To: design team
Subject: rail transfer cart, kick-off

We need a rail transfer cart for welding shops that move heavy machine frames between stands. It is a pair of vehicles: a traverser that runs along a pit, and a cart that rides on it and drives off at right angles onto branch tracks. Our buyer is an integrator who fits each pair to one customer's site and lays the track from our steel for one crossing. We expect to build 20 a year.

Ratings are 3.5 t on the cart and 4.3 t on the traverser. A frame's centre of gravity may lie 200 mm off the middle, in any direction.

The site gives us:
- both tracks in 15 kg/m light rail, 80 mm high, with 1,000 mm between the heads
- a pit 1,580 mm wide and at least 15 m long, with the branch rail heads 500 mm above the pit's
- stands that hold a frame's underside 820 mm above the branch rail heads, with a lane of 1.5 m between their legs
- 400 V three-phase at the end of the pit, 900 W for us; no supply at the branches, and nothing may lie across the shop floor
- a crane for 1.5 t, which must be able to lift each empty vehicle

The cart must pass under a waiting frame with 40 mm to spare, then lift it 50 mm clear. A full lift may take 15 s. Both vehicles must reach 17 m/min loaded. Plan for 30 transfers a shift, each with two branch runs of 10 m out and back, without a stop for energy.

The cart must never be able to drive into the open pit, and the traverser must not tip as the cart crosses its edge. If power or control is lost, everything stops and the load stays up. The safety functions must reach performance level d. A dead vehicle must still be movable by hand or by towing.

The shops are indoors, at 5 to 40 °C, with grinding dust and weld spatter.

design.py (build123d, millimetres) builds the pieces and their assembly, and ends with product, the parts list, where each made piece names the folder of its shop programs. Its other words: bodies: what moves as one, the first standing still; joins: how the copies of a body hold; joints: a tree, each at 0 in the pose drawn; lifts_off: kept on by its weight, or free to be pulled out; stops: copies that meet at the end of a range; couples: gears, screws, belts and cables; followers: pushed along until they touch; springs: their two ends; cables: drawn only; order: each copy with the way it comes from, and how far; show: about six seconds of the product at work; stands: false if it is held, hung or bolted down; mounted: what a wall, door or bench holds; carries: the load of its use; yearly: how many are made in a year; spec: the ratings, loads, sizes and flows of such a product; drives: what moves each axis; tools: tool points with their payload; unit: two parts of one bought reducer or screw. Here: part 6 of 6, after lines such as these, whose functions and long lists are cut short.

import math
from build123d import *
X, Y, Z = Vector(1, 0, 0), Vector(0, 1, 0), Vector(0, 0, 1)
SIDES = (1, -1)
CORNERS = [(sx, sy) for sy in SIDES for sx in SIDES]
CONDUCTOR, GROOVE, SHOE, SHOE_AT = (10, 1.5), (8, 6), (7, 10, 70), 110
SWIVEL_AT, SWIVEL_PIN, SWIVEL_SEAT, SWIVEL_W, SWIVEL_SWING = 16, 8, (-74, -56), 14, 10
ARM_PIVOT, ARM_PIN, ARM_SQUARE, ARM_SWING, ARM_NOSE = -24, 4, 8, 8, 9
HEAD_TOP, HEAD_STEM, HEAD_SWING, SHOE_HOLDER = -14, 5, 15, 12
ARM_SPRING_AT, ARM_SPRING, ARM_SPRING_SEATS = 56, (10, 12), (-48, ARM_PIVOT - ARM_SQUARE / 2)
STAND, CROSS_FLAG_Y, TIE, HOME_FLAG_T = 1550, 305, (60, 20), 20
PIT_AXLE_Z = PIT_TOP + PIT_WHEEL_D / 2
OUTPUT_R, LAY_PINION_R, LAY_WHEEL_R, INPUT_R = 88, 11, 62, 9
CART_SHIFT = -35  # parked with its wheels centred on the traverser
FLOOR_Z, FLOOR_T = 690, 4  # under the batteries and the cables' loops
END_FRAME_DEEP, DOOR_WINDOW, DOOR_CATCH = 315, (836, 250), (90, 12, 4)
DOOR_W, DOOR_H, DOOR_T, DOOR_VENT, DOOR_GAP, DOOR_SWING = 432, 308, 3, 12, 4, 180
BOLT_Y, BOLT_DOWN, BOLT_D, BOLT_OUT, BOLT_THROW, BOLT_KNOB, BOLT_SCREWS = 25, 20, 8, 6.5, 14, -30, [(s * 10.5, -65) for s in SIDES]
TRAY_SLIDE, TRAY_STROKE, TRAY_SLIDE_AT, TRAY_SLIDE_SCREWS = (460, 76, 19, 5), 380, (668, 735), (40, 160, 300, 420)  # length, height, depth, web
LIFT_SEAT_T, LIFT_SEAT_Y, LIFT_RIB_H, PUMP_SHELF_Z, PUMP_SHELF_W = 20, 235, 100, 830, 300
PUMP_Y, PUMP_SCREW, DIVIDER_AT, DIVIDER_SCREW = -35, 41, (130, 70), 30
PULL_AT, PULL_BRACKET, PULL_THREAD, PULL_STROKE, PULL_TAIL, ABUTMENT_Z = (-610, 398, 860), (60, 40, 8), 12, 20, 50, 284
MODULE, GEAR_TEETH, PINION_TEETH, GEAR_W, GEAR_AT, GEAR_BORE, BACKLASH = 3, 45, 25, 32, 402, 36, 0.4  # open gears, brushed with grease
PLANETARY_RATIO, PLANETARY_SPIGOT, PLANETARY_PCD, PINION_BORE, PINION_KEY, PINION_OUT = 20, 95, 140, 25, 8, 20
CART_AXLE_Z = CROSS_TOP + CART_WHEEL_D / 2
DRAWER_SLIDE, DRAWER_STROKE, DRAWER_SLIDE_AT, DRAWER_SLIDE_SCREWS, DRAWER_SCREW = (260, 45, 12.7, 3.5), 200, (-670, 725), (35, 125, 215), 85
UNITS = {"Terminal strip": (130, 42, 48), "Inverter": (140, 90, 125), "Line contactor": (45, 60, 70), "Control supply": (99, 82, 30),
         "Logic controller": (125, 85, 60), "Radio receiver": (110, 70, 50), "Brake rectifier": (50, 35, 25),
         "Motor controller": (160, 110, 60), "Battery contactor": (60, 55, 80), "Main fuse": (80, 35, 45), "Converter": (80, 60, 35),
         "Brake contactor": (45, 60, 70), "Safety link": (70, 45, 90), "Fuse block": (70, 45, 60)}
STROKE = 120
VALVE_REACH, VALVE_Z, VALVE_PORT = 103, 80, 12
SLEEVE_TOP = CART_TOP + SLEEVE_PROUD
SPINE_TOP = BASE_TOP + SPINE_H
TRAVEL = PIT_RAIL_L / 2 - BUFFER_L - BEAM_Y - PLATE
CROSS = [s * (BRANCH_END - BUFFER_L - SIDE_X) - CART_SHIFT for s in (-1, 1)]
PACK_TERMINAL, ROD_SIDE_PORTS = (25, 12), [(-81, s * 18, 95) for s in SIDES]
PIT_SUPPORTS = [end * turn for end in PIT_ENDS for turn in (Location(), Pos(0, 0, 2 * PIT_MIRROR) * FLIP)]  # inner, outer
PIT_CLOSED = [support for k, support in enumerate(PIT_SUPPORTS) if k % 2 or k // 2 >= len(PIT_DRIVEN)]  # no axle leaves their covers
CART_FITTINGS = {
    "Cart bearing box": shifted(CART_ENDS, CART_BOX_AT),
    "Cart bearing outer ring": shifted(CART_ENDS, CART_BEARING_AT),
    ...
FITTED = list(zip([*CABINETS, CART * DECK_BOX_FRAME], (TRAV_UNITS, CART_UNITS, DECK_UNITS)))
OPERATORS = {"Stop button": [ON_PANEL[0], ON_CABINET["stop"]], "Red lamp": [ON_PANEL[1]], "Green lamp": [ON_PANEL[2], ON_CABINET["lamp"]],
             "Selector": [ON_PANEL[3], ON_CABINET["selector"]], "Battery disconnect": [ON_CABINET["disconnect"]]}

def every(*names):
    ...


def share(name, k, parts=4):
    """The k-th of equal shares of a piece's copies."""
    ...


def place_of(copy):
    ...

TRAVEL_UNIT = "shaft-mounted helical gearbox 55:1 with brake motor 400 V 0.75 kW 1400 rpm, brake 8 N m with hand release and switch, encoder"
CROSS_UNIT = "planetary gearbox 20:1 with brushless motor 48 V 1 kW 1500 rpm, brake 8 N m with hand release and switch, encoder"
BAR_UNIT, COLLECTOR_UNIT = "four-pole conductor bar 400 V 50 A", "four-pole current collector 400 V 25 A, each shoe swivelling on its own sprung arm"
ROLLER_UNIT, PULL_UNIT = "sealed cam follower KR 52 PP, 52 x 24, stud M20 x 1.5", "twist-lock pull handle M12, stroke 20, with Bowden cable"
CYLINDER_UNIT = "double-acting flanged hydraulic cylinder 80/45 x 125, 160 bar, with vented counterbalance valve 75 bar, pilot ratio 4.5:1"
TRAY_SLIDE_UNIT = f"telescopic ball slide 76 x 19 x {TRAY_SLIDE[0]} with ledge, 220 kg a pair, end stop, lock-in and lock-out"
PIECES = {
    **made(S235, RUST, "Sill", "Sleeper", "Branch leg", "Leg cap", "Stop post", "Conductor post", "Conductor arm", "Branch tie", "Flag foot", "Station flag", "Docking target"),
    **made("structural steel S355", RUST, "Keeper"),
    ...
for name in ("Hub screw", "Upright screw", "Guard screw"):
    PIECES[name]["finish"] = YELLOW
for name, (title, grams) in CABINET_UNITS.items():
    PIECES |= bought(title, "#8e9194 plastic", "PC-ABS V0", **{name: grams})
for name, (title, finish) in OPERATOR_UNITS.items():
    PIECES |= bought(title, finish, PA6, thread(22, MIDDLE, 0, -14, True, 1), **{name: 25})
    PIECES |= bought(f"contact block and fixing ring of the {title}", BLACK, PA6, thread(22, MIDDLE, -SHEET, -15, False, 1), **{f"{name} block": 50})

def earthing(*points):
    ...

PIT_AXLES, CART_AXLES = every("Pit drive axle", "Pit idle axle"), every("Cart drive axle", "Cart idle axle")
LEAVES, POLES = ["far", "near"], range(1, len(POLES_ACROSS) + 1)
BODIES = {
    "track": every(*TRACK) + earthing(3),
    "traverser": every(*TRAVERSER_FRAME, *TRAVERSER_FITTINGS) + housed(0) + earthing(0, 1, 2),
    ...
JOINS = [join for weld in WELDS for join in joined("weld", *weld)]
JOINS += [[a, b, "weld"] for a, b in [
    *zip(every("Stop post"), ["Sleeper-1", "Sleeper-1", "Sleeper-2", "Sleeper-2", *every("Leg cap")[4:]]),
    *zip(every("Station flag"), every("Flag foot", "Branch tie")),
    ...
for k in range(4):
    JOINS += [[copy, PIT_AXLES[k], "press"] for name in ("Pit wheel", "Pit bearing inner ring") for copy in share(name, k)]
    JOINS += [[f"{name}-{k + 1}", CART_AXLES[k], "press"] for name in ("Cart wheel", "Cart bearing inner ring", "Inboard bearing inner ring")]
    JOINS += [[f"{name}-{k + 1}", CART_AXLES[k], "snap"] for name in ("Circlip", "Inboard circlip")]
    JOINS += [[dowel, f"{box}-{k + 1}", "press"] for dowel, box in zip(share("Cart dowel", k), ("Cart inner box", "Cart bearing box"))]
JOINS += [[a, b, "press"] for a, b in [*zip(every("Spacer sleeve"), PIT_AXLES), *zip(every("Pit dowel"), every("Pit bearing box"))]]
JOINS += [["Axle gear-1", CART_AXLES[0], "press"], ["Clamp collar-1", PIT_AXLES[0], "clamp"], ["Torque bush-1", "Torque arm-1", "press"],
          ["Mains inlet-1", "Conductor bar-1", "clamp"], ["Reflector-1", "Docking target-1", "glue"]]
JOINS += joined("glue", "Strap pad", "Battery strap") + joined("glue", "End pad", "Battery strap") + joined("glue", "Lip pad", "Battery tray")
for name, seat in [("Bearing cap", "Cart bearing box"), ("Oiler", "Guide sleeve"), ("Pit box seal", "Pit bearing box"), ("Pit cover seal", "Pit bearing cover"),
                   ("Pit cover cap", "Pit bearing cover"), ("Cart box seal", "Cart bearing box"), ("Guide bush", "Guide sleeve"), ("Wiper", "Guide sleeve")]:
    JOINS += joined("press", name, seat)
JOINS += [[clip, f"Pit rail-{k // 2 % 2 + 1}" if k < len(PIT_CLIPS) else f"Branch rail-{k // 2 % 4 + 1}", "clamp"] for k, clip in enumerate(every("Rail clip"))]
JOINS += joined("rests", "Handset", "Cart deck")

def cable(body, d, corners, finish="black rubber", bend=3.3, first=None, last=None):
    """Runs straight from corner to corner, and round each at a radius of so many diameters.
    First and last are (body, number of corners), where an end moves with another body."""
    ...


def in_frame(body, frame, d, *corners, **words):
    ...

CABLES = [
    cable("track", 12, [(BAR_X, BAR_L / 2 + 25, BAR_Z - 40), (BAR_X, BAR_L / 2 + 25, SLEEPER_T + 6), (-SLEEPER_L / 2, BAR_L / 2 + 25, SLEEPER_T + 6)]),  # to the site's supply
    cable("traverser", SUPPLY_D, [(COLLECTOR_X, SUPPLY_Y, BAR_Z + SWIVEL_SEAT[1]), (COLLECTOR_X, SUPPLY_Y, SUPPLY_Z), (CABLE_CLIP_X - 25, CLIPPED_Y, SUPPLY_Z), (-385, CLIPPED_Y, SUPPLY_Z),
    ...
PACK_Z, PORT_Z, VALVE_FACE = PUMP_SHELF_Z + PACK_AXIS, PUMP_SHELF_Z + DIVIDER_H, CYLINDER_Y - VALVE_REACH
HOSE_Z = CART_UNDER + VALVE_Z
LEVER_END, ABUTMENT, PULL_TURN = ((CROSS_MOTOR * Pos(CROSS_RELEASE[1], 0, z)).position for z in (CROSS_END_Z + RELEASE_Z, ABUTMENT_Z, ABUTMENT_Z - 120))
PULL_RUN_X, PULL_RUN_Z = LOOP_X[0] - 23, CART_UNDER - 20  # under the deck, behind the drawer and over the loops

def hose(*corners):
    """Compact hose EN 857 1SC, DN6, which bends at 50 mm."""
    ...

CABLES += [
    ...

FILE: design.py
    *[hose((DIVIDER_AT[0], DIVIDER_AT[1] + s * 32, PORT_Z), (DIVIDER_AT[0], DIVIDER_AT[1] + s * 32, 1055), (VALVE_PORT, s * 170, HOSE_Z), (VALVE_PORT, s * VALVE_FACE, HOSE_Z)) for s in SIDES],
    *[hose((x, PUMP_Y + y, PUMP_SHELF_Z + z), (-140, PUMP_Y + y, PUMP_SHELF_Z + z), (-140, PUMP_Y + y, HOSE_Z), (-VALVE_PORT, s * 195, HOSE_Z), (-VALVE_PORT, s * VALVE_FACE, HOSE_Z))
      for s, (x, y, z) in zip(SIDES, ROD_SIDE_PORTS)],
    # the cross brake's Bowden cable: its wire from the lever, and its sheath on to the handle
    cable("cart", 2, [LEVER_END, ABUTMENT], "steel"),
    cable("cart", 6, [ABUTMENT, PULL_TURN, (PULL_RUN_X, PULL_TURN.Y, PULL_RUN_Z), (PULL_RUN_X, PULL_AT[1], PULL_RUN_Z), Vector(PULL_AT) + X * (PULL_TAIL + 60), Vector(PULL_AT) + X * PULL_TAIL], bend=7),
    # the handsets' lanyards
    *[in_frame("cart", handset, 3, (-74, 4, 6), (-110, 6, 2), (-165, 26, 2), (-190, 0, 2), (-165, -26, 2), (-110, -6, 2), (-74, -4, 6)) for handset in CART_FITTINGS["Handset"]],
]

# ================================================================ order of assembly


def put(what, way=None, travel=120, own=Z):
    """Steps that bring a piece's copies, or the copies listed: from one way, or each along an axis of its own."""
    ways = {}
    for copy in every(what) if isinstance(what, str) else what:
        toward = way or (place_of(copy) * Pos(own)).position - place_of(copy).position
        ways.setdefault(tuple(round(v, 3) + 0.0 for v in toward), []).append(copy)
    return [{"put": names, "from": list(toward), "travel": travel} for toward, names in ways.items()]


def put_all(*names, **how):
    return [step for name in names for step in put(name, **how)]


def group(name, first, *steps):
    return {"group": name, "steps": [{"put": first}, *(step for part in steps for step in part)]}


def bring(name, way, travel):
    return {"put": [f"@{name}"], "from": list(way), "travel": travel}


def unit(title):
    return every(*(name for name, piece in PIECES.items() if piece.get("bought") == title))


def earth(k):
    return [step for copy in earthing(k) for step in put([copy], travel=20)]


def pit_support(n, way):
    """A box with its seal, dowel and nipple, then the bearing and the cover, all from one end of the axle."""
    mine = lambda *names: [copy for name in names for copy in share(name, n, len(PIT_SUPPORTS))]
    box, cover = f"pit box {n + 1}", f"pit cover {n + 1}"
    closure = [copy for copy, seat, _ in JOINS if seat in mine("Pit bearing cover")]
    sleeve = [] if PIT_SUPPORTS[n] in PIT_CLOSED else put([f"Spacer sleeve-{n // 2 + 1}"], way, 240)
    return [group(box, mine("Pit bearing box"), put(mine("Pit box seal"), -way, 20), put(mine("Pit dowel", "Grease nipple"), travel=20)), bring(box, way, 260),
            *put(mine("Pit bearing inner ring", "Pit bearing outer ring"), way, 240), *sleeve,
            group(cover, mine("Pit bearing cover"), put(closure, way, 20)), bring(cover, way, 220), *put(mine("Pit cover screw"), travel=30), *put(mine("Pit shim"), travel=20)]


def pit_wheel(k):
    out = X * CORNERS[k][0]
    drive = [put("Pit drive key"), [group("travel drive", unit(TRAVEL_UNIT), put("Torque arm", X), put("Torque arm screw"), put("Torque bush", X)), bring("travel drive", -X, 200)],
             put("Clamp collar", -X, 80)]
    return [group(f"pit wheel {k + 1}", [PIT_AXLES[k]], put(share("Pit wheel key", k)), put(share("Pit wheel", k), out, 140), pit_support(2 * k, -out), pit_support(2 * k + 1, out),
                  *(drive if k == 0 else []), *(joint_end("Pit", k, out) if k < 2 else []))]


def cart_wheel(k):
    out = Y * (1 if k % 2 else -1)
    mine = lambda *names: [copy for name in names for copy in share(name, k)]
    (inner_dowel, outer_dowel), inner, outer = mine("Cart dowel"), f"cart inner box {k + 1}", f"cart outer box {k + 1}"
    outboard = [[group(outer, mine("Cart bearing box"), put(mine("Cart box seal"), -out, 20), put([outer_dowel], travel=20)), bring(outer, out, 60)],
                *(put(part, out, 60) for part in (mine("Cart bearing inner ring", "Cart bearing outer ring"), mine("Circlip"), mine("Bearing cap")))]
    inboard = [[group(inner, mine("Cart inner box"), put([inner_dowel], travel=20)), bring(inner, -out, 140)],
               *(put(part, -out) for part in (mine("Inboard bearing inner ring", "Inboard bearing outer ring"), mine("Inboard circlip")))]
    drive = [put("Gear key"), put("Axle gear", -out)]
    return [group(f"cart wheel {k + 1}", [CART_AXLES[k]], put(mine("Cart wheel key")), put(mine("Cart wheel"), out), *outboard, *inboard, put(mine("Cart shim"), travel=20),
                  *(drive if k == 0 else []), *(joint_end("Cart", k, out) if k < 2 else []))]


def joint_end(kind, k, out):
    return [put(share(f"{kind} joint key", k, 2)[:1], travel=20), put(share(f"{kind} joint", k, 2), -out, 60)]


def running_gear(kind, wheel, out):
    """Each wheel is built up between its boxes on the bench, the driven pair is joined by its cross shaft, and all are lifted onto their dowels."""
    wheels, shaft, pair = [f"{kind.lower()} wheel {k + 1}" for k in range(4)], f"{kind.lower()} cross shaft", f"{kind.lower()} driven pair"
    steps = [*wheel(0), {"put": [f"@{wheels[0]}"]}, group(shaft, every(f"{kind} cross shaft"), put(every(f"{kind} joint key")[1::2], travel=20)), bring(shaft, -out, 60),
             *wheel(1), bring(wheels[1], -out, 60), *put(f"{kind} joint screw, thread lock", travel=20)]
    return [{"group": pair, "steps": steps}, bring(pair, -Z, 400), *(step for k in (2, 3) for step in (*wheel(k), bring(wheels[k], -Z, 400))), *put(f"{kind} box bolt")]


def within(body, *names):
    return [copy for copy in every(*names) if copy in BODIES[body]]


def near(frame, *names):
    """The copies that belong to the cabinet at this place."""
    return [copy for copy in every(*names) if min((f for f, _ in FITTED), key=lambda f: abs(f.position.Z + 60 - place_of(copy).position.Z)) is frame]


def operators(body):
    return [*put(within(body, *OPERATORS)), *put(within(body, *(f"{name} block" for name in OPERATORS)), own=-Z, travel=25)]


def mounted_units(k, plate):
    """A mounting plate with its units, built on the bench."""
    frame = FITTED[k][0]
    return [group(plate.lower(), every(plate), put(near(frame, *UNITS)), put(near(frame, "Unit screw"))), bring(plate.lower(), Z, 260)]


def guide(k):
    return [group(f"guide {k + 1}", [f"Guide sleeve-{k + 1}"], put([f"Sleeve collar-{k + 1}"]), put(share("Guide bush", k)), put([f"Wiper-{k + 1}"]), put([f"Oiler-{k + 1}"], travel=10)), bring(f"guide {k + 1}", Z, 200)]


def runner(k):
    """A guide with its slide, screwed to the cabinet's side."""
    name, mine = f"runner {k + 1}", lambda *names: [copy for name in names for copy in share(name, k, 2)]
    return [group(name, mine("Cabinet guide"), put(mine("Drawer slide", "Drawer rail"), travel=20), put(mine("Drawer slide screw"), travel=20)), bring(name, Y * SIDES[k], 20)]


def door(k):
    """It is lifted so that its bolt stands behind the catch."""
    name, mine = f"{LEAVES[k]} door", lambda *names: [copy for name in names for copy in share(name, k, 2)]
    return [group(name, mine("Battery door"), put(mine("Hinge leaf", "Hinge knuckle"), X, 20), put(mine("Bolt case", "Door bolt"), travel=20), put(mine("Bolt screw, thread lock"), travel=20)),
            {"put": [f"@{name}"], "path": [[0, 0, -DOOR_CATCH[1]], [80, 0, 0]]}]


def post(k):
    return [group(f"post {k + 1}", [f"Post-{k + 1}"], put([f"Post flange-{k + 1}"]), put([f"Post washer-{k + 1}"]), put([f"Post screw, thread lock-{k + 1}"])), bring(f"post {k + 1}", -Z, 60)]


# Each frame is welded, tapped and painted before anything is screwed to it
TRAVERSER_STEPS = [
    put_all("Drive beam", "Inner beam", "Outer beam", "Beam flange", "Cross channel", "Side skirt", "Front plate", "Rear plate", "Wheel guard", "Tapped guard", "Sensor guard", "Collector guard", way=-Z, travel=500),
    [group("panel box", every("Panel box"), put("Panel post"), earth(0)[:1]), bring("panel box", -Z, 330)],
    put_all("Pit bearing seat", "Traverser shelf", "Junction pad", "Beacon bracket", "Resistor bracket", way=-Z, travel=300),
    put("Keeper lip", own=Y), put_all("Deck rail", "Brace pad"), put_all("Rail brace", "Traverser eye", own=X),
    [group("sensor frame", every("Sensor bar"), put_all("Sensor upright", "Left upright", way=Z)), bring("sensor frame", Y, 120)], put_all("Upright screw", "Guard screw"),
    put(unit(ROLLER_UNIT), Z, 45), put("Roller nut, thread lock", travel=20),
    earth(0)[1:], put("Panel entry", travel=8), put("Junction box", -Z, 250), put("Junction screw", travel=30),
    [group("panel", every("Control panel"), earth(1), put("Breaker", Y), put("Breaker screw"), operators("traverser")), bring("panel", -Y, 150)], put("Panel screw"),
    running_gear("Pit", pit_wheel, X),
    put("Torque spacer", Z, 300), put("Torque bolt"),
    [group("traverser cabinet", every("Traverser cabinet"), put(within("traverser", "Lid lug"), Z), earth(2), put(within("traverser", "Cable entry")), mounted_units(0, "Traverser mounting plate"),
           put(within("traverser", "Cabinet lid"), Z), put(within("traverser", "Lid screw"))), bring("traverser cabinet", Z, 300)], put("Cabinet screw"),
    put("Station sensor", travel=40), put_all("Beacon", "Aerial", "Beacon screw"), put("Braking resistor", -Z, 200),
    put_all("Resistor screw", "Docking sensor", "Docking sensor screw", "Cable clip", "Cable clip screw"),
    [group("hump", every("Deck hump"), put_all("Home flag", "Parking sensor")), bring("hump", Z, 120)], put("Hump screw, thread lock"),
]

CRADLE_STEPS = [
    put_all("Rod boss", "Spine side", "Head rib", way=Z, travel=260), put("Skirt back", travel=60, own=-Z), put("Spine bottom", Z, 200), put("Head plate"),
    put_all("Spine top", "Skirt front", "Skirt side", "Pad seat", way=Z, travel=200), put_all("Wing bar", "Wing gusset", own=X),
    [step for k, (sx, _) in enumerate(CORNERS) for step in put([f"Wing web-{k + 1}"], sx * X, 200)],
    put_all("Inner pad", "Outer pad", "Pad screw"), *[post(k) for k in range(4)], put("Flange screw"),
]

CART_STEPS = [
    put_all("Drive plate", "Inner plate", "Side plate", "End cap", "Hinge cap", "Cross plate", "Lift seat", "Lift rib", "Pump shelf", "Sleeve seat", "Cart bearing seat", "Motor plate", "Release bracket",
            "Cabinet shelf", "Cable floor", "Slide bar", "Battery shelf", "Bolt catch", way=-Z, travel=400),
    put("Door frame", -Z, 400), put("Lifting eye", own=X), put("Collar pad"),
    running_gear("Cart", cart_wheel, -Y), put_all("Hub cover", "Hub screw"), put("Cable grip", travel=20),
    [group("cross drive", unit(CROSS_UNIT), put("Pinion", -Y), put_all("Pinion washer", "Pinion screw, thread lock")), {"put": ["@cross drive"], "path": [[0, 80, 0], [0, 0, 80], [-520, 0, 0]]}],
    [{"put": [screw], "path": [[0, 40, 0], [0, 0, -200] if place_of(screw).position.Z < FLOOR_Z else [0, 0, 100], [-520, 0, 0]]} for screw in every("Gearmotor screw")],
    put("Lift sensor", travel=40), put("Cross sensor", -X, 40), put("Cross sensor screw", travel=50),
    *[guide(k) for k in range(4)], put("Collar screw"), put(unit(CYLINDER_UNIT), Z, 200), put_all("Cylinder screw", "Rod coupler"),
    put_all("Power pack", "Flow divider", "Cart aerial", travel=200), put_all("Pump screw", "Aerial screw"),
    # The cradle is lowered onto the raised rods, whose couplers are then turned into their bosses with thread lock
    [group("cradle", every("Skirt base"), *CRADLE_STEPS), bring("cradle", Z, 460)], put("Stop washer", -Z), put("Stop screw, thread lock"),
    put(unit(TRAY_SLIDE_UNIT), X, 500), put("Tray slide screw", travel=40),
    [group("batteries", every("Battery tray"), put_all("Tray handle", "Tray handle screw", "Lip pad", travel=20), *(put([battery], travel=260) for battery in every("Battery")),
           [group("strap", every("Battery strap"), put("Strap pad", -Z, 220), put("End pad", travel=20)), bring("strap", Z, 260)], put_all("Strap screw, thread lock", "Fused link", "Pole screw")), bring("batteries", X, 420)],
    put("Tray screw"), *[door(k) for k in range(2)], put_all("Hinge screw, thread lock", "Charging socket", "Socket screw"), put(unit(PULL_UNIT)),
    [group("cart cabinet", every("Cart cabinet"), put(within("drawer", "Lid lug"), Z), put(within("drawer", "Cable entry")), put("Drawer handle"), put("Handle screw", travel=20),
           runner(0), runner(1), put("Drawer screw, thread lock", travel=20), mounted_units(1, "Cart mounting plate"), put("Mounting screw"),
           operators("drawer"), put("Battery gauge"), put("Gauge ring", travel=50), put(within("drawer", "Cabinet lid"), Z), put(within("drawer", "Lid screw"))),
     bring("cart cabinet", -X, 320)], put("Guide screw", travel=40),
    [group("deck box", every("Deck box"), put("Lock lug", Z), put("Grommet", travel=200), mounted_units(2, "Deck mounting plate")), bring("deck box", Z, 60)], put("Deck box screw", travel=200),
    put("Deck box lid", Z, 40), put("Lid lock", travel=30),
]

ORDER = [
    {"put": every("Sill", "Sleeper")},
    *put_all("Branch leg", "Leg cap", "Stop post", "Conductor post", "Flag foot", way=Z), *put("Conductor arm", X), *put_all("Docking target", "Reflector"), *earth(3),
    *put_all("Pit rail", "Branch rail", "Rail clip", "Clip screw", "Buffer", "Buffer screw"), *put("Branch tie", -Z, 40), *put("Station flag", Z),
    {"put": unit(BAR_UNIT), "path": [[0, 0, -10], [80, 0, 0], [0, 0, 400]]}, *put("Conductor screw"), *put("Mains inlet", Y, 40),
    group("traverser", every("Rail deck"), *TRAVERSER_STEPS), bring("traverser", Z, 700),
    *put(every("Keeper")[:2], Y, 300), *put(every("Keeper")[2:], -Y, 300),  # set over the lips and against the rollers of the squared traverser
    {"put": unit(COLLECTOR_UNIT), "path": [[0, -100, 0], [0, 0, -10], [140, 0, 0], [0, 0, 700]]}, *put("Collector screw"),
    group("cart", every("Cart deck"), *CART_STEPS), bring("cart", Z, 300),
    *put("Handset"),
]

# ================================================================ the product


def hinge(name, on, copy, axis, offset=(0, 0, 0), **words):
    return {"name": name, "type": "hinge", "on": on, "moves": name, "at": list((place_of(copy) * Pos(offset)).position), "axis": list(axis), **words}


def slide(name, on, copy, axis, span, **words):
    return {**hinge(name, on, copy, axis, **words), "type": "slide", "range": span}


def ends(joint, span, *pair):
    return [{"joint": joint, "at": end, "between": list(pair)} for end in span]


def collector_joints(n):
    """The swivel and the shoe turn about upright axes, the arm and the head about level ones."""
    pivot = lambda part, on, axis, along, swing: hinge(f"collector {part} {n}", on, f"Collector {part}-{n}", axis, (0, ARM_PIVOT, along), range=[-swing, swing])
    return [pivot("swivel", "traverser", Z, SWIVEL_AT, SWIVEL_SWING), pivot("arm", f"collector swivel {n}", -X, SWIVEL_AT, ARM_SWING),
            pivot("head", f"collector arm {n}", -X, SHOE_AT, HEAD_SWING), pivot("shoe", f"collector head {n}", Z, SHOE_AT, SWIVEL_SWING)]


def collector_followers(n):
    """The spring lifts the shoe onto its copper strip, which lays it flat; the groove's flanks steer it."""
    on_copper, in_groove = ([f"Collector shoe-{n}", other] for other in (f"Conductor-{n}", "Conductor bar-1"))
    return [{"joint": f"collector arm {n}", "between": on_copper, "toward": 1},
            *({"joint": f"collector {part} {n}", "between": pair, "pushed": True} for part, pair in (("swivel", in_groove), ("head", on_copper), ("shoe", in_groove)))]

def collector_spring(n):
    low, high = (list((place_of(f"Collector arm-{n}") * Pos(0, seat, ARM_SPRING_AT)).position) for seat in ARM_SPRING_SEATS)
    return {"copy": f"Collector spring-{n}", "from": [f"collector swivel {n}", low], "to": [f"collector arm {n}", high]}


UNBOLTED = {f"{leaf} bolt": -BOLT_THROW for leaf in LEAVES}
OPENED = {**UNBOLTED, **{f"{leaf} door": DOOR_SWING for leaf in LEAVES}}
PAYLOAD_KG = 3500

product = {
    "name": "Rail transfer cart",
    "yearly": 20,
    "pieces": PIECES,
    "bodies": BODIES,
    "joins": JOINS,
    "joints": [
        # 15 m and more, and the cross axis runs on to the stands: the ranges are those of the track drawn
        # The safety link lets the cart cross only while the traverser is docked, and the traverser travel only while the cart is aboard;
        {"name": "travel", "type": "slide", "on": "track", "moves": "traverser", "at": [0, 0, PIT_AXLE_Z], "axis": [0, 1, 0], "range": [-TRAVEL, TRAVEL], "lifts_off": True},
        {"name": "cross", "type": "slide", "on": "traverser", "moves": "cart", "at": [0, 0, CART_AXLE_Z], "axis": [1, 0, 0], "range": CROSS, "lifts_off": True},
        {"name": "lift", "type": "slide", "on": "cart", "moves": "cradle", "at": [CART_SHIFT, 0, SLEEVE_TOP], "axis": [0, 0, 1], "range": [0, STROKE]},
        hinge("rear axle", "traverser", "Pit cross shaft-1", X), hinge("right front wheel", "traverser", "Pit wheel-3", X), hinge("left front wheel", "traverser", "Pit wheel-4", X),
        hinge("layshaft", "traverser", "Travel layshaft-1", X), hinge("travel rotor", "traverser", "Travel rotor-1", X),
        *[hinge(f"guide roller {k + 1}", "traverser", roller, Z) for k, roller in enumerate(every("Guide roller"))],
        *[joint for n in POLES for joint in collector_joints(n)],
        hinge("driven axle", "cart", "Cart cross shaft-1", Y), hinge("near idle wheel", "cart", "Cart wheel-3", Y), hinge("far idle wheel", "cart", "Cart wheel-4", Y),
        hinge("pinion", "cart", "Pinion-1", Y), hinge("cross rotor", "cart", "Cross rotor-1", Y),
        slide("brake release", "cart", "Release handle-1", -X, [0, PULL_STROKE], holds_by=["Release bush-1", "Release handle-1"]),
        slide("drawer", "cart", "Drawer rail-1", -X, [0, DRAWER_STROKE], holds_by=["Drawer slide-1", "Drawer rail-1"]),
        *[hinge(f"{leaf} door", "cart", f"Hinge knuckle-{2 * k + 1}", Z * SIDES[k], range=[0, DOOR_SWING], after={f"{leaf} bolt": -BOLT_THROW}, holds_by=[f"Door bolt-{k + 1}", "Bolt catch-1"])
          for k, leaf in enumerate(LEAVES)],
        *[slide(f"{leaf} bolt", f"{leaf} door", f"Door bolt-{k + 1}", Z, [-BOLT_THROW, 0], holds_by=[f"Bolt case-{k + 1}", f"Door bolt-{k + 1}"]) for k, leaf in enumerate(LEAVES)],
        slide("battery tray", "cart", "Far tray rail-1", X, [0, TRAY_STROKE], after=OPENED, holds_by=["Tray slide-1", "Far tray rail-1"]),
    ],
    "stops": [
        {"joint": "travel", "at": TRAVEL, "between": ["Wheel guard-1", "Buffer-1"]}, {"joint": "travel", "at": -TRAVEL, "between": ["Sensor guard-1", "Buffer-3"]},
        {"joint": "cross", "at": CROSS[1], "between": ["Hinge cap-1", "Buffer-5"]}, {"joint": "cross", "at": CROSS[0], "between": ["End cap-1", "Buffer-6"]},
        {"joint": "lift", "at": 0, "between": ["Post flange-1", "Guide sleeve-1"]}, {"joint": "lift", "at": STROKE, "between": ["Stop washer-1", "Guide sleeve-1"]},
        *[stop for n in POLES for stop in ends(f"collector head {n}", (-HEAD_SWING, HEAD_SWING), f"Collector head-{n}", f"Collector arm-{n}")],
        *ends("brake release", (0, PULL_STROKE), "Release handle-1", "Release bush-1"),
        *ends("drawer", (0, DRAWER_STROKE), "Drawer rail-1", "Drawer slide-1"), *ends("battery tray", (0, TRAY_STROKE), "Far tray rail-1", "Tray slide-1"),
        *[stop for k, leaf in enumerate(LEAVES) for stop in (*ends(f"{leaf} bolt", (-BOLT_THROW, 0), f"Door bolt-{k + 1}", f"Bolt case-{k + 1}"),
                                                             *ends(f"{leaf} door", [0], f"Battery door-{k + 1}", "Door frame-1"),
                                                             *ends(f"{leaf} door", [DOOR_SWING], f"Hinge knuckle-{2 * k + 1}", f"Hinge leaf-{2 * k + 1}"))],
    ],
    "couples": [
        {"follows": "rear axle", "drive": "travel", "friction": True, "between": ["Pit wheel-1", "Pit rail-1"]},
        {"follows": "right front wheel", "drive": "travel", "friction": True, "between": ["Pit wheel-3", "Pit rail-1"]},
        {"follows": "left front wheel", "drive": "travel", "friction": True, "between": ["Pit wheel-4", "Pit rail-2"]},
        {"follows": "layshaft", "drive": "rear axle", "ratio": -OUTPUT_R / LAY_PINION_R, "between": ["Travel layshaft-1", "Travel output wheel-1"], "unit": True},
        {"follows": "travel rotor", "drive": "layshaft", "ratio": -LAY_WHEEL_R / INPUT_R, "between": ["Travel rotor-1", "Travel layshaft-1"], "unit": True},
        {"follows": "driven axle", "drive": "cross", "friction": True, "between": ["Cart wheel-1", "Deck rail-2"]},
        {"follows": "near idle wheel", "drive": "cross", "friction": True, "between": ["Cart wheel-3", "Deck rail-2"]},
        {"follows": "far idle wheel", "drive": "cross", "friction": True, "between": ["Cart wheel-4", "Deck rail-1"]},
        {"follows": "pinion", "drive": "driven axle", "ratio": -GEAR_TEETH / PINION_TEETH, "between": ["Pinion-1", "Axle gear-1"]},
        {"follows": "cross rotor", "drive": "pinion", "ratio": PLANETARY_RATIO, "between": ["Cross rotor-1", "Cross planet carrier-1"], "unit": True},
    ],
    "followers": [follower for n in POLES for follower in collector_followers(n)],
    "springs": [collector_spring(n) for n in POLES],
    "drives": [
        {"joint": "travel", "by": ["Travel stator-1", "Travel rotor-1"], "rated": 2100, "peak": 3100, "speed": 333, "brake": True},
        {"joint": "cross", "by": ["Cross stator-1", "Cross rotor-1"], "rated": 2700, "peak": 5400, "speed": 327, "brake": True},
        {"joint": "lift", "by": ["Cylinder barrel-1", "Cylinder rod-1"], "rated": 45000, "peak": 55000, "speed": 10, "brake": True},
    ],
    "tools": [{"on": "Spine top-1", "at": [CART_SHIFT, 0, SPINE_TOP], "payload_kg": PAYLOAD_KG}],  # the load lies on the pads, round this point
    "carries": [{"on": every("Inner pad", "Outer pad"), "newtons": round(9.81 * PAYLOAD_KG)}],
    "stands": False, "mounted": every("Sill", "Sleeper"),  # the site casts them in concrete, and the legs and posts too
    "cables": CABLES,
    "order": ORDER,
    "show": [
        {"move": {"cross": -STAND}, "seconds": 1.5}, {"move": {"lift": STROKE}, "seconds": 0.8}, {"move": {"cross": 0}, "seconds": 1.5},
        {"move": {"travel": -1300}, "seconds": 1.2}, {"move": {"travel": 1300}, "seconds": 1.8}, {"move": {"travel": 0}, "seconds": 1.2},
        {"move": {"cross": STAND}, "seconds": 1.5}, {"move": {"lift": 0}, "seconds": 0.8}, {"move": {"cross": 0}, "seconds": 1.5},
    ],
    "spec": {"grams": 2350000, "volts": 400, "watts": 900},
}
